Chip makers and packaging houses that still run 200 mm silicon need an automatic wafer dicing saw. It takes taped wafers from a cassette, cuts them into dies with a thin diamond blade, washes and dries them, and puts them back. One operator tends several machines, so between cassettes it must run alone. Nothing but the tape may touch the wafer while it is handled.

The saw stands in a clean room at 20 to 25 °C, held within 1 °C. The plant supplies three-phase 200 V, clean dry air at 0.55 MPa, deionised water at 0.3 MPa, cooling water, exhaust and drains, but no vacuum. Silicon slurry must stay off the drives. Moving parts must be guarded to ISO 12100, and the electrics must meet EN 60204-1.

The maker builds precision machinery, 150 of these a year, with a small crew of fitters. It can't pay for injection moulds or press dies.

| Item | Target or limit |
|---|---|
| Work | 200 mm wafer, 0.725 thick, on a steel film frame: bore 250, 276 over flats, 1.2 thick |
| Cassette | 25 frames at 6.35 mm pitch |
| Blade | standard hub blade, 55.56 mm across, bore 19.05 |
| Blade speed | at least 50,000 rpm |
| Output | at least 4 wafers an hour, with 5 mm dies and 50 mm/s cutting feed |
| Cut position | within 5 µm over 200 mm |
| Washing and drying | finished while the next wafer is cut |
| Floor space, handles included | 1,050 wide x 1,350 deep |
| Height, any signal lamp included | 2,400 mm |
| Mass | 1,500 kg |
| Mains load | 5 kVA |
| Cost to build | €120,000 |

# The design

**How many blades**

Output comes first, because it decides whether I need one spindle or two. Dies of 5 mm mean about 41 lanes each way. A pass of 215 mm at 50 mm/s takes 4.3 s. I allow 1.7 s for the lift, the fast return and the step to the next lane, so 82 lanes take 8.2 minutes. With two minutes for loading and alignment, that gives just under six wafers an hour. A second spindle would roughly halve the cutting time, but four an hour is enough and €120,000 is tight. I take one spindle.

**Three wet and dry stations in a metre of width**

The cassette stage, the chuck with its water cover and the wash bowl take 286, 340 and 364 mm in a row. Side by side, with 60 mm at each end for posts and covers, they need 1,110 mm, and the limit is 1,050. So I line them up from front to back, all at x 690, and put the blade to their left.

The chuck travels 475 mm along X, under the blade and past it. The blade steps along Y on a portal over that axis. Stacking X and Y under the chuck would put a second long travel, and its seals, in the slurry. With the axes split, only X passes under the water.

Two arms serve the line. The lower one draws a frame from the cassette onto centring rails and sets it on the chuck. The upper one carries the wet frame to the spinner, and the lower one returns it dry. One arm would wet its own pads and make the chuck wait. Each arm has four 12 mm suction pads on a 190 mm square. Their centres lie 134.4 mm out, so each pad stays 3.4 mm outside the frame's bore and never meets the wafer.

The elevator's 350 mm stroke brings all 25 slots to the transfer height of 930, and an inspection drawer under the cassette to within 1 mm of it.

**Holding 5 µm**

The base and portal are GJL-300 iron, sand-cast, stress relieved and milled. At 150 a year a pattern pays, and ribs, pads and cored rooms come with the casting. Granite would need inserts for every thread. A solid iron base of this outline would weigh about 1,200 kg (0.168 m³ x 7,200), so it is cored and open below, with ribs 17 mm thick at the foot. The portal's gate is 374 mm wide and lets the 360 mm drain pan through. Two dowels, one in a hole and one in a slot, place the portal, and M12 screws hold it.

I use bought profile rails and ball screws on X, Y and Z, because air slides would not suit the price. The master rails of X and Y bear on 3 mm shoulders. X has a 10 mm lead, so a 600 mm/s return needs 3,600 rpm; a 5 mm lead would need 7,200. Z has a 2 mm lead and a brake of 0.8 N m, which holds 0.8 x 2π / 0.002 = 2,500 N at the screw, far more than the head weighs.

Y can't rely on its screw. A screw 5 °C warmer grows 200 x 11.5e-6 x 5 = 11.5 µm over the wafer, so a linear scale of 0.1 µm reads the carriage directly. I put it on top of the portal, out of the spray. The price is a height of 474 mm between scale and cut, where a carriage tilt of only 10 µrad moves the cut by 5 µm. So the tilt is mapped on each machine with the alignment microscope, and the controller corrects Y by the map.

**A spindle on air**

The motor gives 0.19 N m at 60,000 rpm, which is 1.2 kW. Ball bearings for a 28 mm shaft would run at 1.7 million mm·rpm, about the limit for grease, and a thinner shaft would whirl sooner. I choose air journals with a 12 µm radial gap: three bronze sleeves, bonded in line on a mandrel, round a hardened 420 stainless shaft.

The thrust collar sits only 34 to 42 mm behind the blade. Shaft growth then moves the blade 38 x 10.5e-6 = 0.4 µm per degree. Behind the rear journal it would be over six times that. Coolant runs along the housing and round the stator.

Blade height needs a zero. The spindle hangs on ceramic washers and a polyester film, and carbon brushes touch its tail, so that contact between blade and chuck can be sensed electrically. An optical fork checks wear without contact. The housing is flat below: with a new blade on the chuck face, it passes 2.78 mm above that face and 1.95 mm above the wafer.

**Keeping the frame below the blade**

The wafer lies on an 8 mm porous alumina plate, which supports the tape under the whole wafer; open grooves would leave dies unsupported. Four air-driven fingers draw the frame onto seats 3.5 mm below the chuck face. Their tops then lie 0.8 mm below it, so the blade can run out over them.

With no plant vacuum, I use air ejectors. A pump would eat into the mains limit and shake the machine.

**Water in, slurry out**

A welded 304 pan lies over the X axis, with a curb 76 mm high round the well through which the chuck's stands pass. Bellows cover the well. The hood hangs inside the pan's rim, so its walls drain into it.

The spinner stands on the welded tube frame, not on the iron base, so that its imbalance doesn't act directly on the cutting loop. Its table sinks 80 mm into the bowl, and the upper arm's round plate becomes the lid. A 4 MPa jet washes, then air dries. Pendulum hooks hold the frame as speed rises, so no air line has to reach clamps on the turning table. The table's aluminium hub and spokes keep inertia down: at 0.017 kg m² the motor's 2.4 N m reaches 3,000 rpm in 0.017 x 314 / 2.4 = 2.2 s.

**What 150 a year buys**

Without moulds or press dies, most covers are 2 mm sheet, laser-cut and folded, with bends one thickness in radius. Drive brackets and slides are milled from block or plate. The spindle's shaft and air bearings are turned, then ground, honed or lapped where they run. Panes are routed from antistatic polycarbonate, and even the screen bezel is routed acetal. Matching frame tubes are drilled alike, so one post fits three corners. Three steppers share one mount design, and three axes share one nut bracket. Motors, guides, cylinders, valves, optics and electronics are bought, except one input and output board.

The fitters weld and paint the frame, lower in the base and align X, then set the portal and slide the pan in from the left. Theta, bellows, water cover and chuck follow, then the hood, Y and Z. The cutting head is built on the bench and hung as one unit. Spinner, elevator, centring rails and arms come next, then fluids and electrics, and the covers last.

**Check against the brief**

- **Work, cassette, blade:** met. The blade reaches at least 105 mm each side of the chuck's centre in X and Y. The slots have 6.35 mm pitch and the blade seat suits a 19.05 bore.
- **Blade speed:** to be tested. The motor is rated for 60,000 rpm. I estimate the first critical speed at 72,000 with the air films stiffened by rotation, but only 43,600 at their standstill stiffness. The films' stiffness at speed must be worked out before release; if it leaves too little above 50,000, the shaft or the bearings' spacing must change. The first spindle must then confirm it.
- **Output:** just under six an hour by the sum above; to be tested.
- **Running alone:** to be tested. A cassette means 25 x 2 x 6.3 = 315 m of cut, and whether one blade lasts that long isn't shown.
- **Cut position:** to be tested, with the height of the scale as the main risk. An error sum that includes the room's 1 °C swing is still to be worked out.
- **Washing and drying in time:** to be tested. The rotor has 24 times the motor's inertia, so tuning needs care.
- **Wafer touched only by tape:** met. Pads, jaws and rails take the frame.
- **Slurry off the drives:** to be tested.
- **Floor space:** met, about 940 x 1,230 with handles and hinges, against 1,050 x 1,350.
- **Height:** met, 2,112 of the 2,400 mm allowed, with the signal tower.
- **Mass:** met by my estimate from the pieces, 1,280 kg against 1,500; the 1,200 kg specified is too low and must be corrected.
- **Mains:** not shown. The rating is 4 kVA against 5, but the spindle, spinner and X motors alone give 1.2 + 0.75 + 0.4 = 2.35 kW. Theta, the 24 V loads, losses and power factor must be added, and the real draw is to be measured.
- **Guarding:** missed until both air lifts hold at any height; doors are interlocked and the chamber window stays locked until the spindle stands; assessment to ISO 12100 and EN 60204-1 is still to be done.
- **Cost:** not costed; parts and hours must be priced against €120,000 before release. One spindle, bought guides, shared brackets and folded covers serve it.

Three weak spots remain. The frame fingers give 4 x 0.4 / 0.023 = 70 N if they bear at their tips, and I estimate that the stiffest tape needs 69 N. That is no reserve: they need stronger actuators or a shorter reach, sized by the tape's measured pull. A full-speed run into an X bumper should stop 3.4 mm past the range, with hard contact at 4.0; a crash test must prove it. The air lifts lock only at the top, so if their air is dumped in mid-stroke they sink, slowed by their throttles. An opened door dumps it, and a hand may then be under the load, so before release both cylinders need spring-closed rod locks that grip at any height. The model doesn't have these locks yet. Their grip, room and release air must still be worked out: each case is only 60 mm longer than its stroke, the upper one has 13 mm free above it, and the air must come from behind the dump valve, so that the locks close when it opens.

design.py (build123d, millimetres) builds the pieces and their assembly, and ends with product, the parts list, where each made piece names the folder of its shop programs. Its other words: bodies: what moves as one, the first standing still; joins: how the copies of a body hold; joints: a tree, each at 0 in the pose drawn; stops: copies that meet at the end of a range; couples: gears, screws, belts and cables; followers: pushed along until they touch; order: each copy with the way it comes from, and how far; show: about six seconds of the product at work; slings: cloth or cord fast to two bodies; bends: pressed aside as the other moves; yearly: how many are made in a year; spec: the ratings, loads, sizes and flows of such a product; drives: what moves each axis; tools: tool points with their payload; harnesses: wires and cables with their ends, holds and runs, cut to length; tolerances: datums, sizes and fits that matter, by piece. Part 1 of 13:

FILE: design.py
"""Fully automatic dicing saw for 200 mm wafers, with one air-bearing spindle.

x runs right from the left wall, y back from the cassette door, z up from the floor. A pair of sizes is a span, from and to.
Each module gives its pieces, then the steps and screws that put them together, then its joints and drives.
"""
import math
from collections import defaultdict, namedtuple
from contextlib import contextmanager
from functools import partial
from itertools import combinations, pairwise

from build123d import *


# ---- Whole machine
WIDTH, DEPTH, HEIGHT = 900, 1190, 1800
SHEET, SEAM, PANE = 2, 2, 5
DEBURR, SAWN_BREAK, MILLED_BREAK = 0.25, 0.2, 0.5  # the break on laser-cut, sawn and milled edges that a hand meets
RELIEF = 0.5  # a folded corner's relief past the bends
TAPPED_SHEET, NUT_PLATE_T, STRIKER_T = 4, 6, 1.5
BAY_X, BAY_DEPTH = 471, 340  # left wall and depth of the cassette bay
DECK_Z = 890
LINE_X = 690  # cassette, chuck at its load position and spinner lie on this line
CASSETTE_Y, CHUCK_Y, SPINNER_Y = 187, 600, 972
CHUCK_Z, TRANSFER_Z = 890, 930
BLADE_X, BLADE_Y, BLADE_Z = 320, 710, 937  # parked and raised

X_RANGE, Y_RANGE, Z_RANGE, THETA_RANGE = (-475, 0), (-255, 5), (-19.22, 0), (-100, 280)  # Z is given for a new blade; a worn one goes on into the overtravel
ELEVATOR_STROKE, DRAWER_STROKE, CENTRING_STROKE, COVER_STROKE = 350, 200, 32, 40
LOWER_STROKE, UPPER_STROKE, SPINNER_STROKE, JAW_STROKE, LOCK_STROKE = 60, 140, 80, 3, 5
CLAMP_SWING, PENDULUM_SWING, WASH_SWING, LID_SWING, DOOR_SWING = 50, 30, 70, 135, 90

# ---- The work: wafer 200 on film frame 200, cut by a 2-inch hub blade
WAFER_D, WAFER_T, TAPE_T, DIE_PITCH = 200, 0.725, 0.1, 20
RING_BORE, RING_D, RING_FLATS, RING_T, RING_NOTCHES = 250, 296, 276, 1.2, (-60.4, 63.5)
BLADE_D, BLADE_BORE, BLADE_T = 55.56, 19.05, 0.1

# ---- Screws, by thread: pitch, clearance hole, counterbore; heads: diameter, height, key
THREADS = {3: (0.5, 3.4, 6.5), 4: (0.7, 4.5, 8), 5: (0.8, 5.5, 9.5), 6: (1, 6.6, 11), 8: (1.25, 9, 14), 12: (1.75, 13.5, 20)}
PITCHES = {**{d: sizes[0] for d, sizes in THREADS.items()}, 10: 1, 16: 1.5, 20: 1.5, 25: 1.5}  # fine on fittings and glands
CAP, BUTTON = "Cap", "Button"
STANDARDS = {CAP: "ISO4762", BUTTON: "ISO7380"}
HEADS = {CAP: {3: (5.5, 3, 2.5), 4: (7, 4, 3), 5: (8.5, 5, 4), 6: (10, 6, 5), 8: (13, 8, 6), 12: (18, 12, 10)},
         BUTTON: {3: (5.7, 1.65, 2), 4: (7.6, 2.2, 2.5), 5: (9.5, 2.75, 3)}}

LOCKED = {CAP: ("M3x10", "M3x16", "M4x12", "M4x16", "M4x20", "M5x12", "M5x20", "M5x25", "M6x25", "M8x25"), BUTTON: ("M3x6",)}  # on what turns or travels

# ---- Interferences, O-ring grooves and the foundry's draft and radius
BEARING_GRIP, BEARING_PLAY, PIN_GRIP, PRESS_GRIP = 0.01, 0.02, 0.02, 0.04
PIN_D, PIN_LENGTH = 6, 12
CORD, SEAL_DEPTH, SEAL_WIDTH = 1.5, 1.15, 2.2
SEAL_LEAD, SEAL_LEAD_ANGLE = 1.5, 20  # the cone by which an O-ring enters its bore, ISO 3601-2
DRAFT, CAST_RADIUS = 1, 2

# ---- Frame of welded tube
INSET, POST = 20, 40
SILL_WALL, POST_WALL = 8, 5  # tapped for M8 and M5
TUBE_CORNERS = {SHEET: 4, POST_WALL: 6, SILL_WALL: 10}  # outside radius, by the wall
SILL_Z, WAIST_Z, TRAY_RAIL_Z, TOP_RAIL_Z = (80, 160), (688, 728), (1528, 1568), (1758, 1798)
LEFT_X, RIGHT_X = (INSET, INSET + POST), (WIDTH - INSET - POST, WIDTH - INSET)
CONSOLE_POST_Y, BAY_POST_Y, REAR_POST_Y = (322, 362), (342, 382), (DEPTH - INSET - POST, DEPTH - INSET)
CROSS_X, BAY_SILL_X, BAY_POST_X, JAMB_X = (80, 820), (496, 556), (556, 596), (434, 474)
CABINET_SILL_Y, FRONT_SILL_Y, MIDDLE_SILL_Y, REAR_SILL_Y = (202, 262), (436, 496), (960, 1020), (1110, DEPTH - INSET)
POST_Z, BETWEEN_X = (SILL_Z[1], TOP_RAIL_Z[1]), (LEFT_X[1], RIGHT_X[0])
BAY_PLATE_Z, BAY_POST_TOP, WINDOW_TOP = (562, 568), 850, 1102
MIDDLE_SILL, FRONT_SILL, REAR_SILL = "Cross sill-1", "Cross sill-2", "Cross sill-3"  # like members are drilled alike, so that each fits every place
LEFT_FRONT_POST, LEFT_REAR_POST, RIGHT_REAR_POST = "Corner post-1", "Corner post-2", "Corner post-3"
LEFT_WAIST_RAIL, LEFT_TRAY_RAIL, LEFT_TOP_RAIL, LEFT_BAY_POST = "Left rail-1", "Left rail-2", "Left rail-3", "Left rail-4"
RIGHT_WAIST_RAIL, RIGHT_TRAY_RAIL, RIGHT_TOP_RAIL = "Right rail-1", "Right rail-2", "Right rail-3"
BAY_SIDE_SILL, CABINET_SILL, WINDOW_RAIL, DECK_RAIL = "Short sill-1", "Short sill-2", "Window rail-1", "Window rail-2"
LEFT_RAIL_Y, RIGHT_RAIL_Y = (CONSOLE_POST_Y[1], REAR_POST_Y[0]), (BAY_POST_Y[1], REAR_POST_Y[0])
LEFT_CABINET_POST, RIGHT_CABINET_POST = "Cabinet post-1", "Cabinet post-2"
REAR_TRAY_RAIL, FRONT_TOP_RAIL, REAR_TOP_RAIL = "Cross rail-1", "Cross rail-2", "Cross rail-3"
FRAME = {  # x, y, z, wall
    "Left sill": ((INSET, CROSS_X[0]), (CABINET_SILL_Y[0], REAR_SILL_Y[1]), SILL_Z, SILL_WALL),
    REAR_SILL: (CROSS_X, REAR_SILL_Y, SILL_Z, SILL_WALL),
    MIDDLE_SILL: (CROSS_X, MIDDLE_SILL_Y, SILL_Z, SILL_WALL),
    FRONT_SILL: (CROSS_X, FRONT_SILL_Y, SILL_Z, SILL_WALL),
    "Right sill": ((CROSS_X[1], RIGHT_X[1]), (INSET, REAR_SILL_Y[1]), SILL_Z, SILL_WALL),
    BAY_SIDE_SILL: (BAY_SILL_X, (INSET, FRONT_SILL_Y[0]), SILL_Z, SILL_WALL),
    "Bay front sill": ((BAY_SILL_X[1], CROSS_X[1]), (INSET, INSET + 60), SILL_Z, SILL_WALL),
    CABINET_SILL: ((CROSS_X[0], BAY_SILL_X[0]), CABINET_SILL_Y, SILL_Z, SILL_WALL),
    LEFT_FRONT_POST: (LEFT_X, CONSOLE_POST_Y, POST_Z, POST_WALL),
    LEFT_REAR_POST: (LEFT_X, REAR_POST_Y, POST_Z, POST_WALL),
    RIGHT_REAR_POST: (RIGHT_X, REAR_POST_Y, POST_Z, POST_WALL),
    "Right bay post": (RIGHT_X, BAY_POST_Y, (SILL_Z[1], BAY_POST_TOP), POST_WALL),
    LEFT_BAY_POST: (BAY_POST_X, BAY_POST_Y, (BAY_POST_TOP - LEFT_RAIL_Y[1] + LEFT_RAIL_Y[0], BAY_POST_TOP), POST_WALL),
    LEFT_CABINET_POST: ((160, 200), (CABINET_SILL_Y[1], CONSOLE_POST_Y[0]), (SILL_Z[0], DECK_Z - SHEET), POST_WALL),
    RIGHT_CABINET_POST: ((290, 330), (CABINET_SILL_Y[1], CONSOLE_POST_Y[0]), (SILL_Z[0], DECK_Z - SHEET), POST_WALL),
    LEFT_WAIST_RAIL: (LEFT_X, LEFT_RAIL_Y, WAIST_Z, POST_WALL),
    RIGHT_WAIST_RAIL: (RIGHT_X, RIGHT_RAIL_Y, WAIST_Z, POST_WALL),
    DECK_RAIL: ((LEFT_X[1], JAMB_X[0]), CONSOLE_POST_Y, (DECK_Z - SHEET - POST, DECK_Z - SHEET), POST_WALL),
    WINDOW_RAIL: ((LEFT_X[1], JAMB_X[0]), CONSOLE_POST_Y, (WINDOW_TOP, WINDOW_TOP + POST), POST_WALL),
    "Console jamb": (JAMB_X, CONSOLE_POST_Y, (WINDOW_TOP, TOP_RAIL_Z[0]), POST_WALL),
    LEFT_TRAY_RAIL: (LEFT_X, LEFT_RAIL_Y, TRAY_RAIL_Z, POST_WALL),
    REAR_TRAY_RAIL: (BETWEEN_X, REAR_POST_Y, TRAY_RAIL_Z, POST_WALL),
    RIGHT_TRAY_RAIL: (RIGHT_X, RIGHT_RAIL_Y, TRAY_RAIL_Z, POST_WALL),
    "Front tray rail": ((JAMB_X[1], RIGHT_X[0]), BAY_POST_Y, TRAY_RAIL_Z, POST_WALL),
    "Corner hanger": (RIGHT_X, BAY_POST_Y, (TRAY_RAIL_Z[0], TOP_RAIL_Z[1]), POST_WALL),
    LEFT_TOP_RAIL: (LEFT_X, LEFT_RAIL_Y, TOP_RAIL_Z, POST_WALL),
    RIGHT_TOP_RAIL: (RIGHT_X, RIGHT_RAIL_Y, TOP_RAIL_Z, POST_WALL),
    FRONT_TOP_RAIL: (BETWEEN_X, BAY_POST_Y, TOP_RAIL_Z, POST_WALL),
    REAR_TOP_RAIL: (BETWEEN_X, REAR_POST_Y, TOP_RAIL_Z, POST_WALL),
}
BAY_STUBS, BAY_OPENING_X, BAY_OPENING_Y = [(509, 30), (509, 300), (868, 30)], (520, 858), 40
FEET_X, FEET_Y, FOOT_D, FOOT_BLOCK_T = (60, 840), (480, 1110), 80, 20
FOOT_HEXAGON, FOOT_TOP, FOOT_NUT_Z, FOOT_HOLE = (20, 30), 95, (50, 60), 22  # a foot winds up 20, and the castors stand after 10
CASTORS_X, WELD_VENT, STUB_WALL = (160, 740), 4, 2
DRIP_X, DRIP_Y, DRIP_Z, LEAK_SENSOR_AT = (88, 812), (1045, 1168), (56, SILL_Z[0]), (575, 1080)
BASE_PAD_T, BASE_BOLTS = 20, [(130, 415), (810, 415), (130, 1025), (440, 1025)]
SPINNER_LEG, SPINNER_LEG_X, SPINNER_LEGS_Y, LIFT_CYLINDER_SCREWS = 30, 575, (990, 1135), (-25, -115)
PANEL_LUGS = [(417, 807), (102, 537)]  # y, z of the right panels' recessed screws

# ---- Catalogue sizes of guides, ball screws, motors and cylinders
RAIL_PITCH = 60
GUIDES = {  # rail height, screw seat, screw; block width, length, top over the rail's seat, holes across and along, thread
    15: dict(rail=15, seat=9.5, screw="M4x16", width=34, length=57, top=28, holes=(26, 26), thread=4),
    20: dict(rail=17.5, seat=9, screw="M5x20", width=44, length=74, top=30, holes=(32, 36), thread=5),
}
SCREW_D, NUT_D, NUT_CIRCLE = 16, 28, 38
SCREW_OVER_SEAT, SCREW_UNDER_SLIDE = 32, 34
BRACKET_LENGTH, BRACKET_HOLES = 36, (44, 20)
SUPPORT_PILOT, SUPPORT_CIRCLE, SUPPORT_FLANGE = 36, 44, 10
MOUNT_LENGTH, MOUNT_FOOT, MOUNT_HOLES, TAIL_LENGTH, TAIL_HOLES = 75, 12, (78, 50), 20, 52
COUPLING_Z, NUT_Z = (30, 64), (-14, 28)
BUFFER_T, OVERTRAVEL, TAIL_SEAT, TAIL_FLOAT = 5, 2, 26 + BEARING_PLAY, 2
SHORT_OVERTRAVEL = 0.5  # free run to the X bumpers, and to the upper Z collar, which guards the home sensor
HOME_AT = 12  # where a home sensor sees the nut bracket, from its middle
MOTORS = {  # flange, pilot, hole square, flange thickness, shaft diameter and length, screw
    "servo": (60, 50, 49.5, 8, 14, 26, "M5x20"), "stepper": (60, 36, 49.5, 8, 10, 26, "M5x20"),
    "wash": (42, 22, 31, 5, 5, 20, "M3x10"), "spinner": (110, 95, 92, 10, 19, 40, "M8x25"),
}
CYLINDERS = {  # case width, thickness and length; guide rods and their spacing; end plate; screw thread and spacing
    "cover": dict(width=22, thick=12, length=54, rod=4, rods=12, plate=6, thread=3, holes=12),
    "jaw": dict(width=30, thick=14, length=18, rod=4, rods=8, plate=5, thread=3, holes=22),
    "centring": dict(width=48, thick=22, length=90, rod=6, rods=34, plate=8, thread=4, holes=18),
    "lower": dict(width=76, thick=22, length=94, rod=8, rods=56, plate=8, thread=5, holes=30),
    "upper": dict(width=80, thick=30, length=200, rod=10, rods=58, plate=10, thread=5, holes=30),
    "spinner": dict(width=100, thick=40, length=140, rod=16, rods=72, plate=10, thread=5, holes=44, rows=24),
}
ROD_GAP = 2  # between a drawn-in cylinder's case and its end plate
VANE_CASE, VANE_WIDTH, VANE_SHAFT, VANE_HOLES, VANE_PORT = 26, 38, 5, 18, -9
VANE_TORQUE = 0.4  # N m at 0.5 MPa, against the return spring

# ---- Base, portal and X axis
BED_Z, BASE_Z = 640, (SILL_Z[1] + BASE_PAD_T, 632)  # machined seats; the casting under them
BASE_X, BASE_Y, WING_Y, BASE_WALL, BASE_RIB, BASE_CEILING = (66, 834), (440, 785), 1000, 25, 17, 584
PORTAL_X, PORTAL_Y, PORTAL_TOP, PORTAL_SEAT_X = (424, 500), (364, WING_Y), 1350, 420
GATE_Y, GATE_TOP, PORTAL_FOOT_X, BUTTRESS_X, PORTAL_FOOT_T = (416, 790), 1110, (385, 535), 290, 28
PORTAL_PARTING, PORTAL_POCKET_X, PORTAL_RIB, SLING_HOLES = 462, 468, 25, [(y, PORTAL_TOP - 40) for y in (404, 960)]
PORTAL_BOLTS = [(403, 378), (403, 402), (518, 378), (518, 402), (518, 820), (518, 970), (320, 850), (320, 940)]
TROUGH, SEAT_MARGIN, BASE_EAR_T, CORE_HOLE = 100, 10, 32, 70
SHOULDER = 3  # the master rail of each axis is drawn against a datum this high
DOWEL_D, DOWEL_SPAN, PORTAL_DOWELS = 12, (-18, 12), [(PORTAL_PARTING, y) for y in (390, 970)]
DOWEL_SLOT, DOWEL_DEPTH = (12.05, 16), 15  # the front dowel enters a reamed hole, the rear one a slot
X_RAIL_MIDDLE, X_RAIL_LENGTH, X_GAUGE, X_BLOCKS = 453, 700, 180, 100
X_TABLE_LENGTH, X_TABLE_WIDTH, X_TABLE_T = 180, 230, 25
X_TABLE_Z = BED_Z + GUIDES[20]["top"]
X_MOUNT_X, X_NUT_OFFSET, X_SCREW_LENGTH, X_LEAD = 235, 67, 540, 10
X_STOP_Y, X_STOP_WIDTH, X_STOP_POST, X_STOP_FOOT, X_STOP_SCREWS = CHUCK_Y - 47, 25, (26.5, 93), (80, 32), (46, 68)  # post and foot: length and height
BUMPER_D, BUMPER_T, BUMPER_STUD, BUMPER_Z = 25, 10, 10, 80

# ---- Drain pan and bellows
PAN_X, PAN_Y, PAN_Z = (22, 874), (CHUCK_Y - 180, CHUCK_Y + 180), (WAIST_Z[1], 886)
WELL_X, WELL_WIDTH, CURB_TOP = (105, 800), 200, 806  # a channel round each end of the well links the two gutters
BELLOWS_X = (PAN_X[0] + TAPPED_SHEET, PAN_X[1] - TAPPED_SHEET)
BELLOWS_WIDTH, BELLOWS_EAR, BELLOWS_Z, BELLOWS_FOLD, X_FOLDS = 294, 12, (750, 826), 15, 22  # width over the end plates
PAN_TABS_Y, PAN_TAB_T, DRAIN_X, DRAIN_D, DRAIN_BORE = 20, 3, 150, 38, 35
DRAIN_Z, SCUPPER, DRAIN_COLLAR = PAN_Z[0] + DRAIN_BORE / 2, (24, 7, 30), (47, (-10, 4))  # the scupper is cut through the bend: width, depth and height
STAND_T = 10

# ---- Theta axis and chuck, from the middle of the chuck's face
THETA_FOOT, THETA_FACE, THETA_HOLES, ROTOR_CIRCLE = X_TABLE_Z + X_TABLE_T - CHUCK_Z, -97, 136, 92
WATER_COVER_X, WATER_COVER_WIDTH, WATER_COVER_TOP = (-184, 150), 340, -55
HUB_D, HUB_CIRCLE, HUB_FLANGE_T, COLLAR_D, COLLAR_HEIGHT, SPIGOT_D, VACUUM_BORE = 70, 50, 18, 80, 27, 16, 6
CLAMP_AIR_RING, CLAMP_AIR_WAY, CLAMP_PORT_ANGLE, TABLE_SEAL = (23, 34), 13.5, 25, 9.5
UNION_KEY, UNION_SLOT = (24, 13), (26, 15)  # width and height of the union's foot, and of the slot that it hangs in
TABLE_D, TABLE_T, TABLE_CIRCLE, POROUS_T, TABLE_BASE_Z = 228, 22, 214, 8, (-42, -22)
RING_SEAT, FINGER_T, CLAMP_ARM_Z, CLAMP_ARM_SCREWS, CLAMP_PIVOT = -3.5, 1.5, -50, (70, 95), (153, -20)
SENSOR_AT, SENSOR_PIVOT, LID_T = (-157, -140), (20, -27), 1.5

# ---- Y and Z axes
Y_RAIL_MIDDLE, Y_RAIL_LENGTH, Y_GAUGE, Y_BLOCKS = 690, 460, 160, 94
Y_SCREW_Z, Y_MOUNT_Y, Y_SCREW_LENGTH, Y_LEAD = 1230, 890, 350, 5
CARRIAGE_X = (PORTAL_SEAT_X - GUIDES[20]["top"] - 22, PORTAL_SEAT_X - GUIDES[20]["top"])
CARRIAGE_Y, CARRIAGE_WIDTH, CARRIAGE_Z = BLADE_Y + 105, 170, (1108, 1400)
Y_SCREW_X = CARRIAGE_X[1] + SCREW_UNDER_SLIDE
Z_RAIL_MIDDLE, Z_RAIL_LENGTH, Z_GAUGE, Z_BLOCKS_Z = 1214, 200, 94, (1166, 1276)
Z_SLIDE_X = (CARRIAGE_X[0] - GUIDES[15]["top"] - 20, CARRIAGE_X[0] - GUIDES[15]["top"])
Z_SLIDE_WIDTH, Z_SLIDE_Z = 134, (992, 1305)
Z_MOUNT_Z, Z_NUT_Z, Z_SCREW_LENGTH, Z_LEAD, RISER_DROP = 1325, 1235, 130, 2, 10

HOOD_Z, HOOD_RIGHT, TUNNEL_X, TUNNEL_END = (860, 1088), 418, 270, 1125
HOOD_LEFT, HOOD_Y = PAN_X[0] + TAPPED_SHEET, (PAN_Y[0] + SHEET, PAN_Y[1] - SHEET)  # its outer faces: it hangs inside the pan, and drains into it
CURTAIN_BAR, CURTAIN_LENGTH, CURTAIN_JETS, CURTAIN_PITCH, CURTAIN_JET_D = 12, 250, 15, 15, 0.5
MIST_AT, MIST_Y, MIST_D, MIST_RING, MIST_CIRCLE, BAFFLE_RIGHT, BAFFLE_Z = (100, 963), 700, 70, 112, 92, 210, (903, 1030)
SHIELD_X, SHIELD_Z, Y_BELLOWS_ENDS, Y_FOLDS = (278, 412), (1094, 1108), (400, 1060), 16
SHIELD_BACK, GROMMETS_Y, GROMMET_D = 985, (922, 960), 28

# ---- Spindle, along y from the blade's plane
AIR_GAP, ROOT_RADIUS, ROOT_CHAMFER = 0.012, 0.5, 0.7  # hardened shoulders have a radius, which a chamfer on their mate clears
JOURNAL_D, BEARING_D, END_SEAT_D, SEAT_PLAY = 28, 42, 46, 0.03  # the housing is bored wider at both ends
THRUST_D, THRUST_Y, THRUST_CIRCLE, THRUST_ORIFICES, THRUST_FEED = 42, (34, 42), 35, 16, 28.5
FRONT_BEARING_END, MIDDLE_BEARING_Y, REAR_BEARING_Y = 94, (126, 174), (194, 242)
ORIFICE_D, ORIFICE_INSET, ROW_ORIFICES, RESERVOIR_D, RESERVOIR_WIDTH, LINK_FLAT = 0.4, 7, 8, 33, 7, 1.5  # the finest drill
STATOR_D, STATOR_Y, ROTOR_Y, ROTOR_D, ROTOR_SEAT = 40, (248, 304), (256, 296), 25, 20
SHAFT_TAIL_D, SHAFT_BORE, SHAFT_HOLLOW_Y = 14, 10, 42
ROOT_RELIEF_D, ROOT_RELIEF_END, ROOT_VENT_D, ROOT_VENT_Y = 29.6, 44.5, 1.6, 43.5  # the exhaust between the rear thrust face and the front journal
THRUST_SEALS_Y, THRUST_SEAL_WIDTH = (24.75, 32.25), 2  # both lie behind the housing's lead-in
JACKET_START, JACKET_WATER_D, JACKET_PORTS = 247, 43, {1: 262, -1: 290}  # in at the right, out at the left
HOUSING_D, HOUSING_FLATS, HOUSING_Y, NOSE_Y, TAIL_Y, BRUSH_Y = 76, (-25, 30), (22, 305), 14, 335, 315
TAPER, MOUNT_TAPER, MOUNT_D, BLADE_SEAT = [(9, -4), (12, 11)], [(8.8, -5), (11.8, 10)], 40, BLADE_BORE - 0.01
BOLT_RECESS = (14, -7)  # diameter and floor
CAP_SCREWS = [(-20, 23), (20, 23), (-25, -18), (25, -18)]
AIR_WAY, AIR_VENTS, WAY_D = (28, 10), (38, 110, 179, 244.5), 5
COOLANT_X, COOLANT_Z = 30, (-8, 1)  # on each side a way from the tail to the nose, and above it one from the nose to the jacket
LOCK_Y, LOCK_PIN_D, LOCK_STUD, MOTOR_LEADS, HOUSING_WAIST, PLUG_D = 184, 6, 8, (0, 18), 30, 4
FILM_T, SADDLE_Y, SADDLE_TOP, INSULATOR_T = 0.5, (40, 170), 46, 2.5
SADDLE_SCREWS = [(x, y) for x in (-19, 19) for y in (55, 105, 155)]
YAW_PINS, YAW_PIN_Z, YAW_SCREW, YAW_SCREW_Z, YAW_THREAD, YAW_ROOM = [(10, 46), (0, 163)], (25, 41), 20, 37, 12, 7.2  # the spindle swings about the first pin
SCOPE_AT, SCOPE_BACK, SCOPE_COVER_X = (66, 44), 62, (40, 92)
RING_LIGHT_D, RING_LIGHT_Z, LENS_HOOD_Z, PURGE_Z = 42, (-8, 6), -21, -13.5

# ---- Blade cover, from the blade's centre
COVER_Y, COVER_RELIEF, COVER_TOP, COVER_LEFT = (-8, 8), 60, 44, -36
DETECTOR_TIP, DETECTOR_SLANT, DETECTOR_KNOB = (-5, 22.5), 45, 35
DETECTOR_RANGE, FORK_Y, DETECTOR_KEY_T, DETECTOR_KEY_Z, KNOB_STUD = (-1, 8), (-5.5, 3.5), 6, (15, 40), 12.5  # down after a worn rim, up for a blade change
FORK_DEPTH, FORK_ROOT = 13, 3.2
LEFT_BLOCK_SCREWS, TOP_BLOCK_SCREWS = [(-21, 28.5), (-30, 18.5)], [(12.5, 33), (20, 33)]
SPRAY_BLOCK_X, SPRAY_BLOCK_Z, SPRAY_BLOCK_SCREWS, SPRAY_INLETS = (37, 70), (-10, 20), [(31, 22.5), (38.5, 22.5)], (49, 62)
SPRAY_X, SPRAY_Z, SPRAY_SPREAD = 58, -21, 5
SPRAY_SIDE_SCREW = (-5, 16)
SPRAY_COLLAR = (8, 13, 2)  # the nozzles' collars are one with the block
NOZZLE_WALL, NOZZLE_BEND, JET_D, JETS_X = 0.5, 9, 0.8, (50, 56, 62)
SPRAY_LINE, COOLER_LINE = [(0, 0, 18), (0, 0, 0), (-31, 0, 0)], [(0, 0, 20), (0, 0, 0), (67, 0, 0)]
COOLER_X, COOLER_Z, NOZZLE_D, NOZZLE_SPREAD, SLOT_X, SLOT_SCREWS = -58, -24.5, 3, 11, -43, (11, 19)

# ---- Spinner, from the middle of its raised table
SHELF_Z = (WAIST_Z[1] - CHUCK_Z, WAIST_Z[1] - CHUCK_Z + 8)
BOWL_D, BOWL_TOP, WELL_D, BOWL_EARS, BOWL_DRAIN = 364, 8, 310, 392, (70, 110)
QUILL_D, QUILL_TOP, QUILL_SHOULDER, QUILL_FOOT, QUILL_CIRCLE, LIFT_PLATE_T = 50, -58, -175, -265, 66, 10
VACUUM_RING_D, VACUUM_RING_Z, SEAL_LAND = 44, (-207, -187), 16
TOP_SEAL, RING_SEAL = (26, 42, 7), (SEAL_LAND, 24, 5)  # lip seals: shaft, outside, width
SPINNER_BEARINGS, QUILL_BORE = (QUILL_TOP - TOP_SEAL[2] - 13, QUILL_SHOULDER), 37
QUILL_FLOAT, QUILL_WINDOW = 1, 36
BUSH_D, BUSH_T, BUSH_CIRCLE, MOTOR_PLATE_T = 74, 14, 62, 14
SHAFT_FLANGE_D, SHAFT_CIRCLE, SPINNER_TABLE_T, TABLE_PILOT = 48, 36, 13, (56, 3)
SPOKE_Z, SPOKE_WIDTH, SPINNER_SEAT = (-23, -SPINNER_TABLE_T), 20, -0.7  # the frame sinks onto its seats by its own weight
PENDULUM_PIVOT, PENDULUM_PIN_SEAT = (145, -9.5), 3 - PIN_GRIP
WASH_RADIUS, WASH_ANGLE, WASH_Z, WASH_MOTOR_Z, WASH_PORT, WASH_SOCKET = 168, 135, -30, -212, 30, (130, 145)
WASH_TUBE, WASH_WALL, WASH_BEND, WASH_GUIDE_D, WASH_PIVOT_D = 6, 1, 15, 18, 12
PIVOT_SEAL_Z, WASH_THREAD = 114, 7
WASH_FLANGE, WASH_SEAL_Z, WASH_SEAL_BORE = (24, 2), SHELF_Z[1] - SHELF_Z[0] + SHEET / 2, SPIGOT_D + 2 * SEAL_DEPTH
DRY_ANGLE, DRY_Z, DRY_NOZZLE, DRY_NOZZLE_D, BOWL_DRAIN_Z = 150, -72, (172, 204), 8, 640
OUTLET_D, OUTLET_LENGTH, OUTLET_GRIP = 50, 41, 20
BOWL_EXHAUST_Y, BOWL_EXHAUST_Z, BOWL_BAFFLE_Y, BOWL_BAFFLE_Z = DEPTH - SPINNER_Y - OUTLET_LENGTH, -100, 166, (-135, -35)
LID_SEAL_D, LID_SEAL_HEIGHT, LID_INLET_D, LID_INLETS = (311, 330), 3, 12, [(sx * x, sy * 55) for x in (40, 60, 80) for sx in (-1, 1) for sy in (-1, 1)]
JET_ORIFICE, JET_GRIP, JET_TIP = 0.4, 10, 6

# ---- Elevator; the stage and cassette are given from the middle of the stage's top
STAGE_Z, STAGE_WIDTH, STAGE_DEPTH, STAGE_TOP_T, STAGE_FLOOR_Z, STAGE_SIDE_T, SKIRT_DROP = 615, 330, 286, 12, (-115, -101), 10, -360
SKIRT_DEPTH, COLUMN_STEP = STAGE_DEPTH - 12, PAN_Z[0] - 8
DRAWER_TRAY_Z, DRAWER_FRONT_T, DRAWER_PIN_Y = (-41, -35), 12, -122
LIFT_GAUGE, LIFT_RAIL_MIDDLE, LIFT_RAIL_LENGTH, LIFT_BLOCKS_Z = 144, 585, 520, (360, 455)
STAGE_BOLTS = [(side * LIFT_GAUGE / 2, y) for side in (-1, 1) for y in (-75, 115)]
LIFT_CARRIAGE_Y, LIFT_CARRIAGE_Z, LIFT_MOUNT_Z, LIFT_SCREW_LENGTH, LIFT_LEAD = (346, 358), (330, 485), 310, 415, Y_LEAD
LIFT_SEAT_Y, LIFT_SCREW_Y = LIFT_CARRIAGE_Y[1] + GUIDES[15]["top"], LIFT_CARRIAGE_Y[1] + SCREW_UNDER_SLIDE
BAY_WALL_WIDTH, BAY_WALL_TOP = 334, 878
CASSETTE_INSIDE, CASSETTE_OUTSIDE, CASSETTE_ENDS, CASSETTE_HEIGHT, CASSETTE_PLATE = 268, 292, (-127, 133), 190, 10
SLOTS, SLOT_PITCH, FIRST_SLOT, SLOT_HEIGHT, SLOT_SPAN = 25, 6.35, 19, 3, 278  # frame slots 200
CASSETTE_BAR, CASSETTE_STOPS = (-118, 184), [(-120, -92), (120, -92)]
CARRY_Y, CARRY_SPAN, CARRY_HEIGHT, CARRY_GRIP = 3, 140, 50, 20
RETAINER_Y, RETAINER_T, RETAINER_GROOVE, RETAINER_PLAY, RETAINER_DROP, RETAINER_LUG = 70, 3, 9, 0.3, 3.5, 4
LOCATOR_HEIGHT, LOCATOR_HOLE, LOCATOR_MOUTH, NEST_DEPTH = 5, 6.4, 11, 1

# ---- Centring rails and transfer arms
CENTRING_SHELF_Z, SENSOR_BEAM_TOP, CENTRING_Y, CENTRING_RAIL_Y = (BAY_POST_TOP, 862), 923, 382, (356, 750)
CENTRING_FACE, CENTRING_RECEIVE = 94, 2  # the rails stand 2 back to take a frame
RAIL_LEDGE, RAIL_RAMP, RAIL_FLARE, RAIL_FLARE_Y, RAIL_HOLES_X, RAIL_SCREWS, RAIL_DOWELS = 8, (6, 1.5), 2, (14, 34), 7, 18, 36
FRAME_SENSORS, FRAME_SENSOR_Z, PHOTO_SENSOR, BEAM_SCREW = 54, 912, (20, 8), (537, 900)
CASSETTE_SENSOR_AT = (LINE_X + 136, STAGE_Z + 8)
PARTITION_X, PARTITION_Z = (PORTAL_X[1], PORTAL_X[1] + SHEET), (915, 1522)
ARM_PLATE_X, ARM_PLATE_Y, ARM_PLATE_Z = (PARTITION_X[1], PARTITION_X[1] + 10), (400, 1140), (1125, 1350)
ARM_RAIL_MIDDLE, ARM_RAIL_LENGTH, ARM_RAILS_Z, BELT_OVER_RAIL = 730, 580, (1150, 1270), 48
PULLEYS_Y, PULLEY_D, BELT_X, BELT_WIDTH, BELT_T, PULLEY_LEAD = (425, 1090), 30.7, 523, 10, 2, 100  # 20 teeth of 5 mm pitch
LOWER_ARM_Y, LOWER_PADS_Z, UPPER_PADS_Z, PAD_SQUARE, HAND_T, PAD_STUD, HAND_PORT = 560, 945, 1027, 190, 10, 6, 58  # at full stroke the upper cups are squeezed by 0.7 on the chuck, 3.5 on the spinner
LOWER_PAD, UPPER_PAD, LID_D, JAW_REACH, JAW_FACE, JAW_BITE = 55, 15, 318, 170, 22.5, 6
ARM_COVER_X, ARM_COVER_Y = 630, 385
BELT_PITCH, BELT_TOOTH, IDLER_THROW, RAIL_STOP, ARM_HOME_Y, ARM_HOME_FEED = 5, 3.2, 2, 12, 956, 1012

# ---- Electrics in the top compartment and fluids behind the base
TRAY_Z = (TRAY_RAIL_Z[0] - 4, TRAY_RAIL_Z[0])
UNIT_FOOT = 12
UNITS = {  # width, depth, height; places on the electrical tray or the fluid panel
    "Computer": ((260, 220, 110), [(240, 530)]),
    "Spindle inverter": ((130, 200, 190), [(160, 980)]),
    "Servo amplifier": ((50, 160, 170), [(280 + 65 * k, 1000) for k in range(3)]),
    "Power supply": ((200, 110, 62), [(505, 465)]),
    "Mains filter": ((100, 76, 60), [(685, 476)]),
    "Main breaker": ((70, 76, 130), [(795, 476)]),
    "Filter regulator": ((130, 190, 70), [(420, 440)]),
    "Valve manifold": ((190, 80, 55), [(420, 620)]),
    "Ejector manifold": ((88, 90, 60), [(237, 620)]),
    "Water flow controller": ((60, 130, 80), [(120 + 60 * k, 340) for k in range(2)]),
    "Coolant flow switch": ((30, 70, 40), [(270, 370)]),
    "Wash pump": ((52, 130, 55), [(107, 520)]),
}
FLUID_UNITS = list(UNITS)[-6:]
DIN_WIDTH, DIN_HEIGHT, DIN_WEB, DIN_T, DIN_HOOK = 35, 7.5, 27, 1, 0.6  # top-hat rail TH 35 x 7.5, EN 60715
DIN_LENGTH, DIN_RAILS = 400, {"switchgear": (630, 680), "drivers": (636, 1030)}
RAIL_UNITS = {  # width, depth, height over the tray; the rail, and places along it
    "Stepper driver": ((32, 100, 130), "drivers", [480 + 44 * k for k in range(7)]),
    "Fibre amplifier": ((10, 72, 42), "switchgear", [442]),
    "Safety relay": ((24, 100, 112), "switchgear", [464]),
    "Circuit protector": ((50, 90, 86), "switchgear", [506]),
    "Contactor": ((45, 80, 90), "switchgear", [609, 559]),
    "Drive breaker": ((54, 84, 76), "switchgear", [664]),
    "Supply breaker": ((36, 84, 76), "switchgear", [709]),
    "Mains terminals": ((88, 60, 50), "switchgear", [778]),
}
DUCT_WIDTH, DUCT_HEIGHT, DUCT_WALL, DUCT_SLOT, DUCT_PITCH, DUCT_LID = 40, 60, 2, 14, 20, 5
DUCTS = {"Front": ((430, 810), 575), "Rear": ((450, 730), 785)}  # x, y
POWER_LEVEL, CONTROL_LEVEL = 16, 42  # mains wires lie at the bottom of a duct, 24 V wires above them
BOARD_AT, BOARD_SIZE, BOARD_T, BOARD_SPACER = (315, 727), (200, 130), 1.6, 10
BOARD_HOLES = [(x, y) for x in (-95, 0, 95) for y in (-42, 42)]
RISER_X, RISER_LANES, RISER_TIES_Z = 380, {"signals": 405, "mains": 465}, (945, 1170, 1395)
EJECTORS, EJECTOR_PITCH = ("upper pads", "lower pads", "spinner", "chuck"), 22  # from the left
FLUID_X, FLUID_Y, FLUID_TOP, PORT_WINDOW = (LEFT_X[1], 530), 1060, 680, ((196, 508), (595, 645))
VALVES = {  # from the left: tube size, and ports in use; A1 and A2 are twin outlets of one port
    "cover": (4, "AB"), "lock": (4, "A"), "purge": (4, "A"), "gripper": (4, "A"), "centring": (4, ("A1", "A2")), "receive": (4, ("A1", "A2")),
    "air gun": (6, "A"), "curtain": (6, "A"), "lid": (4, "A"), "clamps": (4, "A"),
    "upper lift": (4, "AB"), "pump": (6, "A"), "drying": (6, "A"), "spinner lift": (6, "AB"),  # the zone behind the dump valve
}
VALVE_PITCH, PUMP_AIR_Y = 12, 30
DUMP_X, DUMP_Y, DUMP_Z, DUMP_PILOT = (-66, -6), (40, 62), (3, 28), (-44, 78)  # the dump valve straddles the wall between the manifold's two zones
LOCKOUT_X, LOCKOUT_WIDTH, LOCKOUT_DEPTH, LOCKOUT_KNOB, LOCKOUT_SCREWS = (-13, 44), 40, 32, 30, [(13, -15), (13, 15)]
LEAD, THIN_LEAD = "lead", "thin lead"  # a unit comes with its cable, through an outlet or straight from its face
SERVO_PLUG, STEPPER_PLUG, MAINS_PLUG, DC_PLUG = "Mini-Fit 2x4", "Micro-Fit 2x6", "pluggable 5.08 4", "pluggable 5.08 2"
HEADERS = {SERVO_PLUG: (18, 10), STEPPER_PLUG: (22, 8), MAINS_PLUG: (22, 9), DC_PLUG: (12, 9), "Micro-Fit 2x1": (7, 7), "Micro-Fit 2x2": (10, 7),
           "M12 8": (12, 12), "M8 3": (8, 8), "RJ45": (16, 14), "USB-A": (15, 7), "HDMI": (16, 7), "D-sub 9": (31, 12), "D-sub 15": (39, 12)}
Clamps = namedtuple("Clamps", "count pitch")  # a row of terminals for ferrules
COLUMN_FEED, COLUMN_SENSOR_FEED, SENSOR_PASS = (401, 785), (414, 348), 18
TRAY_BACK, OPENING_RADIUS, STRIP_T, STRIP_LIP = REAR_POST_Y[0] - SEAM, 15, 1.5, 4
TRAY_OPENINGS = {  # width and depth; the middle and the turn of each
    "Wide": ((64, 72), [(155, 785, 90), (466, 848, 0)]),
    "Narrow": ((46, 36), [(378, 819, 0), (83, 404, 90)]),
    "Mains": ((58, 68), [(469, TRAY_BACK, 0)]),
}
SIDE_DOOR_FEED, EARTH_SCREW_Y, EARTH_BLADE = (826, 540), 640, (14, 0, 3.6)
UTILITY_X, UTILITY_Z, UTILITY_T = (310, 510), (105, 310), 5
INLETS = {"water": (350, 225, 90), "coolant out": (350, 275, 90), "coolant in": (410, 275, 45), "vacuum drain": (410, 225, 45)}  # x, z, and the elbow's turn from upright
AIR_INLET, MAINS_INLET, MAINS_CABLE = (477, 275), (470, 228), 12

# ---- Energy chains: outside width and height, bend radius, link pitch, and the lower and upper run as drawn
CHAINS = {"X": (50, 20, 48, 20, 25, 245), "Y": (70, 35, 75, 30, 25, 145), "Arm": (22, 19, 48, 20, 40, 215)}
CHAIN_TONGUE, CHAIN_CHEEK, X_CHAIN_AT, Y_CHAIN_AT, Y_BRACKET_Z = 16, 4, (400, 751), (195, 730), 1180
ARM_CHAIN_X, LOWER_CHAIN_AT, UPPER_CHAIN_AT, CHAIN_SHELF = 517, (860, 919), (765, 1356), (-40, 250)
TIE_SLOT, TIE_BRIDGE, TIE_MOUNT_T = (8, 5), 10, 6
TRANSFORMER_X, FANS_Y, FAN_SIZE, FAN_HOLES = 710, (770, 1000), 120, 105

# ---- Panels
SKIRT_Z, WAIST_SEAM, FLANGE, HOOK = SILL_Z[0] - SHEET, 860, 18, 40
CABINET_Y, BAY_PANEL_TOP, BAND_TOP, UPPER_SEAM = 180, BAY_PLATE_Z[1] + SHEET, 964, 1526
CUP_D, PULL_SIZE, PULLS_Y, PULL_Z, BAND_NOTCH_Y = 32, (110, 34), (520, 1065), 556, (800, 960)
VENT_Y, VENT_Z, VENT_DEPTH, LOUVRES, LOUVRE_PITCH = (650, 1120), (1588, 1742), 12, 13, 11
LOUVRE = (VENT_Y[1] - VENT_Y[0] - 16, 8, 4)  # length, width, rise
POCKET_Y, POCKET_Z, BREAKER_Z = (400, 552), (1568, 1676), 1606
UTILITY_WINDOW = (320, 500), (200, 300)
TOP_SCREWS_Y = (395, 1100)
TOWER_AT, TOWER_D, TOWER_POLE, TOWER_TIER, TOWER_STEM = (70, 450), 28, 200, 34, 6

# ---- Console, flaps and chamber window
CONSOLE_WIDTH, CONSOLE_Y, CONSOLE_CHIN, CONSOLE_BROW, CHEEK = 472, (245, CONSOLE_POST_Y[0] - SEAM), (25, 50), 14, TAPPED_SHEET
SCREEN_AT, SCREEN, BEZEL, BEZEL_T, MONITOR = (235, 1408), (306, 230), (406, 316), 10, (340, 268, 42)
EMO_AT, EMO_HOLE, EMO_GUARD = (85, 1207), 22.3, 62
FLAP_T, FLAP_PIVOT, FLAP_TAIL, FLAP_GAP, FLAP_PLAY, FLAP_CHEEK = 18, 10, 12, 3, 0.3, 5  # the pivot lies 10 behind the face and 12 from the edge
FLAPS = {"Service": (420, 160, CABINET_SILL_Y[1] - CABINET_Y), "Data": (146, 136, 50)}  # width, height, depth of the recess
SERVICE_AT, DATA_AT, RECESS_T = (235, 652), (380, 1700), 3
KEY_BOX_AT, AIR_GUN_AT, DATA_PORT_AT, WINDOW_LOCK_Z = (-174, 81), (-118, 24), (0, 60), 950
BACK_SCREWS, BACK_PLATE = {"Key switch box": (0, 50), "Blade case holder": (44, 0), "Air gun coupler": (14, 0), "Data port": (38, 0), "Breaker handle base": (16, 0)}, 10  # each way from the middle
POST_COVER_Y, TRACK_X, TRACK_Y, TRACK_HEIGHT, GROOVES_Y, GROOVE_DEPTH = 275, (62, 462), (332, 362), 10, (347, 357), 6
FIXED_PANE_END, SLIDING_PANE_START = 250, 240

# ---- Cassette bay and clear doors
TRIM_WIDTH, TRIM_TOP, GLASS_INSET, BAY_POST, DOOR_TOP, HEAD_RAIL = 40, 630, 4, 30, 1527, (15, 35)
POST_SINK = 17
GLASS_X = (BAY_X + GLASS_INSET, WIDTH - GLASS_INSET)
DOOR_HINGES_Z, SIDE_HINGES_Z, CONSOLE_HINGES_Z, PANE_SCREWS_Z = (685, 1080, 1475), (1036, 1483), (1250, 1700), (792, 1092, 1292, 1542)
HINGE_LENGTH, HINGE_LEAF, HINGE_HOLES, KNUCKLE = 60, 30, (22, 40), 8
CONSOLE_HINGE_Y, HINGE_BAR = CONSOLE_Y[1] + SEAM / 2, 20
HANDLE_AT, HANDLE_SPAN, SIDE_HINGES_Y, SIDE_PULL_Z = (500, 1080), 152, (BAY_DEPTH + 1, 1149), 985

# ---- Materials and finishes
FRAME_STEEL = {"material": "mild steel S235", "finish": "#d9dcdb paint"}
WHITE_SHEET = {"material": "steel DC01", "finish": "#eceeed paint"}
WHITE_PLATE = {**FRAME_STEEL, "finish": WHITE_SHEET["finish"]}
GREY_SHEET = {"material": "steel DC01", "finish": "#9aa5a1 paint"}
CONSOLE_SHEET = {"material": "steel DC01", "finish": "#455a6a paint"}
CASTING = {"material": "cast iron GJL-300", "finish": "#c4c8c8 paint"}
PLATED_IRON = {"material": "cast iron GJL-300", "finish": "nickel"}
PLATED_STEEL = {**FRAME_STEEL, "finish": "nickel"}
STAINLESS = {"material": "stainless steel 304", "finish": "stainless steel"}
HARD_STAINLESS = {"material": "stainless steel 420", "finish": "stainless steel"}
ALUMINIUM = {"material": "aluminium 6061-T6", "finish": "aluminium"}
SLATE = "#4f6373"
GREY_ALUMINIUM = {"material": "aluminium 6061-T6", "finish": f"{SLATE} anodised aluminium"}
PROFILE = {"material": "aluminium 6063-T6", "finish": "aluminium"}
BRONZE = {"material": "bronze CuSn12", "finish": "bronze"}
CLEAR = {"material": "PC ESD", "finish": "clear"}
GREY_PVC = {"material": "PVC", "finish": "grey plastic"}
BLACK_ACETAL = {"material": "acetal (POM)", "finish": "black plastic"}


def bought(name, grams, finish="steel", material="steel", **more):
    return {"bought": name, "grams": grams, "finish": finish, "material": material, **more}


# ======== Features. Across axis X the two sizes are y and z; across Y, x and z; across Z, x and y.
UP, DOWN, LEFT, RIGHT, FRONT, BACK = (0, 0, 1), (0, 0, -1), (-1, 0, 0), (1, 0, 0), (0, -1, 0), (0, 1, 0)
AXES = {"X": RIGHT, "Y": BACK, "Z": UP}
CUT = Mode.SUBTRACT


def about(middle, size):
    return middle - size / 2, middle + size / 2


def wide(size):
    return about(0, size)


def mid(span):
    return (span[0] + span[1]) / 2


def inset(span, by):
    return span[0] + by, span[1] - by


def row(middle, pitch, count):
    return [middle + pitch * (k - (count - 1) / 2) for k in range(count)]


def grid(xs, ys, zs):
    xs, ys, zs = (v if isinstance(v, (tuple, list)) else [v] for v in (xs, ys, zs))
    return [(x, y, z) for x in xs for y in ys for z in zs]


def polar(r, angle):
    return r * math.cos(math.radians(angle)), r * math.sin(math.radians(angle))


def circle_of(d, count, start=0):
    return [polar(d / 2, start + 360 * k / count) for k in range(count)]

def facing(origin, z_way, y_way):
    """The place whose own z and y point these ways."""
    return Plane(origin, Vector(y_way).cross(Vector(z_way)), z_way).location


def point_of(at, point=(0, 0, 0)):
    return [round(v, 4) for v in (at * Pos(*point)).position]


def way_of(at, way):
    return [round(v, 6) for v in (at * Pos(*way)).position - at.position]


def across(axis, level):
    return {"X": Plane.YZ.offset(level), "Y": Plane.XZ.offset(-level), "Z": Plane.XY.offset(level)}[axis]


def outline_sketch(axis, level, outline):
    """A third size at a corner is its radius."""
    if sum(a[0] * b[1] - b[0] * a[1] for a, b in zip(outline, outline[1:] + outline[:1])) < 0:
        outline = outline[::-1]
    with BuildSketch(across(axis, level)) as section:
        Polygon(*(corner[:2] for corner in outline), align=None)
        for u, v, radius in (corner for corner in outline if len(corner) == 3 and corner[2]):
            fillet(section.vertices().sort_by_distance((u, v, 0))[0], radius)
    return section.sketch


def prism(axis, outline, span, mode=Mode.ADD):
    """An outline extruded along the axis."""
    extrude(outline_sketch(axis, min(span), outline), max(span) - min(span), dir=AXES[axis], mode=mode)


def drafted(axis, outline, start, end, mode=Mode.ADD):
    """An outline extruded along X or Z, narrowing by the foundry's draft."""
    extrude(outline_sketch(axis, start, outline), end - start, taper=DRAFT, mode=mode)


def corners(us, vs, radius=0):
    return [(us[0], vs[0], radius), (us[1], vs[0], radius), (us[1], vs[1], radius), (us[0], vs[1], radius)]


def slab(axis, us, vs, span, radius=0, mode=Mode.ADD):
    """A rectangle with round corners, extruded along the axis; lists of spans give a pattern of them."""
    with BuildSketch(across(axis, min(span))) as section:
        for u in us if isinstance(us, list) else [us]:
            for v in vs if isinstance(vs, list) else [vs]:
                with Locations((mid(u), mid(v))):
                    sides = abs(u[1] - u[0]), abs(v[1] - v[0])
                    RectangleRounded(*sides, radius) if radius else Rectangle(*sides)
    extrude(section.sketch, max(span) - min(span), dir=AXES[axis], mode=mode)


def block(xs, ys, zs, mode=Mode.ADD):
    with Locations((mid(xs), mid(ys), mid(zs))):
        Box(*(abs(b - a) for a, b in (xs, ys, zs)), mode=mode)


def rounds(axis, d, span, places=((0, 0),), mode=Mode.ADD):
    """Cylinders along the axis."""
    with BuildSketch(across(axis, min(span))) as section:
        with Locations(*places):
            Circle(d / 2)
    extrude(section.sketch, max(span) - min(span), dir=AXES[axis], mode=mode)


def bores(axis, d, span, places=((0, 0),)):
    rounds(axis, d, span, places, CUT)


def turned(axis, profile, mode=Mode.ADD):
    """A profile of (diameter, place along the axis) revolved about Y or Z."""
    with BuildSketch(Plane.XY if axis == "Y" else Plane.XZ) as half:
        Polygon(*((d / 2, along) for d, along in profile), align=None)
    revolve(half.sketch, Axis.Y if axis == "Y" else Axis.Z, mode=mode)


def hexagon(axis, flats, span, mode=Mode.ADD):
    prism(axis, circle_of(flats / math.cos(math.pi / 6), 6), span, mode)


def folded(axis, line, span, t=SHEET):
    """Sheet with parallel bends of one thickness inside. The line is one of its faces; the metal lies to its left, or to its right if t is negative."""
    runs = [(Vector(*b) - Vector(*a)).normalized() for a, b in zip(line, line[1:])]
    near, far = [], []
    for corner, before, after in zip(line, runs[:1] + runs, runs + runs[-1:]):
        shift = Vector(-before.Y - after.Y, before.X + after.X) * (t / (1 + before.dot(after)))
        turn = before.cross(after).Z * t
        radii = (0, 0) if abs(turn) < 1e-6 else (2 * abs(t), abs(t)) if turn > 0 else (abs(t), 2 * abs(t))
        near.append((*corner, radii[0]))
        far.append((corner[0] + shift.X, corner[1] + shift.Y, radii[1]))
    prism(axis, near + far[::-1], span)


def tray(axis, face, way, us, vs, u_flanges, v_flanges, t=SHEET, relief=0):
    """A panel whose outer face lies across the axis, with flanges of these depths folded toward way (1 or -1), relieved at the corners."""
    u_axis, v_axis = (a for a in "XYZ" if a != axis)
    for own, other, ends, length, depths, reliefs in ((u_axis, v_axis, us, vs, u_flanges, v_flanges), (v_axis, u_axis, vs, us, v_flanges, u_flanges)):
        line = [(ends[0], face + way * depths[0])] * bool(depths[0]) + [(ends[0], face), (ends[1], face)] + [(ends[1], face + way * depths[1])] * bool(depths[1])
        span = (length[0] + (2 * t + relief) * bool(reliefs[0]), length[1] - (2 * t + relief) * bool(reliefs[1]))
        if axis < own:
            folded(other, [corner[::-1] for corner in line], span, -way * t)
        else:
            folded(other, line, span, way * t)


def cut_edges(face):
    """The edges round one side of a folded sheet, followed from this face over the bends."""
    beside, side, rim = defaultdict(list), [face], []
    for other in faces():
        for edge in other.edges():
            beside[edge].append(other)
    for face in side:
        for edge, other in ((edge, other) for edge in face.edges() for other in beside[edge] if other not in side):
            if other.normal_at(edge @ 0.5).dot(face.normal_at(edge @ 0.5)) > 0.99:
                side.append(other)
            else:
                rim.append(edge)
    return rim


def deburr(size):
    """Breaks a sheet's cut edges on both sides, but for those under screw heads. At size 0 it stays as the laser leaves it."""
    if size:
        way = faces().sort_by(SortBy.AREA)[-1].normal_at()
        for side in (way, -way):
            face = faces().filter_by(lambda face: face.normal_at().dot(side) > 0.99).sort_by(SortBy.AREA)[-1]
            chamfer([edge for edge in cut_edges(face) if not edge.is_closed or 2 * edge.radius > THREADS[5][1]], size)


def deburr_ends(axis, size):
    """Rounds the edges of a sawn length's ends. At size 0 it stays as the saw leaves it."""
    if size:
        fillet(faces().filter_by(lambda face: abs(face.normal_at().dot(axis.direction)) > 0.5).edges(), size)


def bent_tube(d, wall, line, radius):
    with BuildLine() as path:
        FilletPolyline(*line, radius=radius)
    with BuildSketch(Plane(line[0], z_dir=Vector(line[1]) - Vector(line[0]))) as section:
        Circle(d / 2)
        if wall:
            Circle(d / 2 - wall, mode=CUT)
    sweep(section.sketch, path.wire())


def ring_groove(diameters, span):
    turned("Z", [corner[:2] for corner in corners(diameters, span)], CUT)


def tie_slots(at, t=SHEET):
    """Two slots with a bridge between them for a cable tie; the bundle lies on z = 0 along x."""
    with Locations(*(at * Pos(0, y, -t / 2) for y in wide(TIE_BRIDGE + TIE_SLOT[1]))):
        Box(*TIE_SLOT, t, mode=CUT)


# ======== The parts list, the screws and the order of assembly
PIECES, MAKERS, BODY, PORTS = {}, {}, {}, {}
PLACES, HOLES = defaultdict(list), defaultdict(dict)
ORDER, JOINS, JOINTS, STOPS, COUPLES, DRIVES, SLINGS, HARNESSES = ([] for _ in range(8))


def place(name, at, on="frame"):
    """One more copy of a piece, on that body."""
    PLACES[name].append(at)
    copy = f"{name}-{len(PLACES[name])}"
    BODY[copy] = on
    return copy


def piece(name, stock, *places, on="frame", ports=None):
    """Enters a piece in the parts list, with a copy at each place. ports: the tube size or plug, mouth and way out of each of its sockets."""
    def enter(make):
        PIECES[name] = dict(stock) if "bought" in stock else {"folder": name.lower().replace(" ", "_"), **stock}
        MAKERS[name], PORTS[name] = make, ports
        for at in places:
            place(name, at, on)
        return make
    return enter


def named(names):
    """The copies meant by a copy's name, a piece's name or a list of them."""
    if not isinstance(names, str):
        return [copy for name in names for copy in named(name)]
    return [names] if names in BODY or names[0] == "@" else [f"{names}-{k + 1}" for k in range(len(PLACES[names]))]


def place_of(copy):
    name, _, number = copy.rpartition("-")
    return PLACES[name][int(number) - 1]


def copies(name):
    shape = MAKERS[name]()
    return [at * shape for at in PLACES[name]]


def to_datum(builder, name):
    """Brings a piece that is dimensioned from the machine's origin to its own datum."""
    add(builder.part.moved(PLACES[name][0].inverse()), mode=Mode.REPLACE)


def put(names, way=UP, travel=60, at=Location(), path=None, **more):
    move = {} if "in_place" in more else {"path": path} if path else {"from": way_of(at, way), "travel": travel}
    ORDER.append({"put": named(names), **move, **more})


@contextmanager
def group(name, way=UP, travel=60, at=Location(), path=None, **more):
    """What is put within is built aside, and then goes in as one."""
    start = len(ORDER)
    yield
    ORDER[start:] = [{"group": name, "steps": ORDER[start:]}]
    put("@" + name, way, travel, at, path, **more)


def join(how, names, to):
    JOINS.extend([a, b, how] for a in named(names) for b in named(to))


def make_screw(head, d, length):
    across_head, height, key = HEADS[head][d]
    crown = [(across_head, 0.9 * height), (0.9 * across_head, height)] if head == CAP else [(across_head, 0.15 * height), (0.9 * across_head, 0.4 * height), (1.25 * key, height)]
    with BuildPart() as p:
        turned("Z", [(0, -length), (d, -length), (d, 0), (across_head, 0), *crown, (0, height)])
        hexagon("Z", key, (0.45 * height, height), CUT)
    return p.part


def enter_hole(names, spot, d, length, is_tapped, sink):
    """Gives the nearest of these copies a hole at the spot."""
    copy = min(named(names), key=lambda c: (place_of(c).position - spot.position).length)
    own = place_of(copy).inverse() * spot
    HOLES[copy.rpartition("-")[0]][tuple(point_of(own)), tuple(way_of(own, UP))] = (d, length, is_tapped, sink)
    return copy


def screw_in(name, at, into, travel=20):
    """A copy of a piece with a threaded stud, in a tapped hole."""
    stud = PIECES[name]["threads"][0]
    copy = place(name, at, BODY[enter_hole(into, at, stud["d"], -stud["to"][2], True, 0)])
    put(copy, UP, travel, at)
    return copy
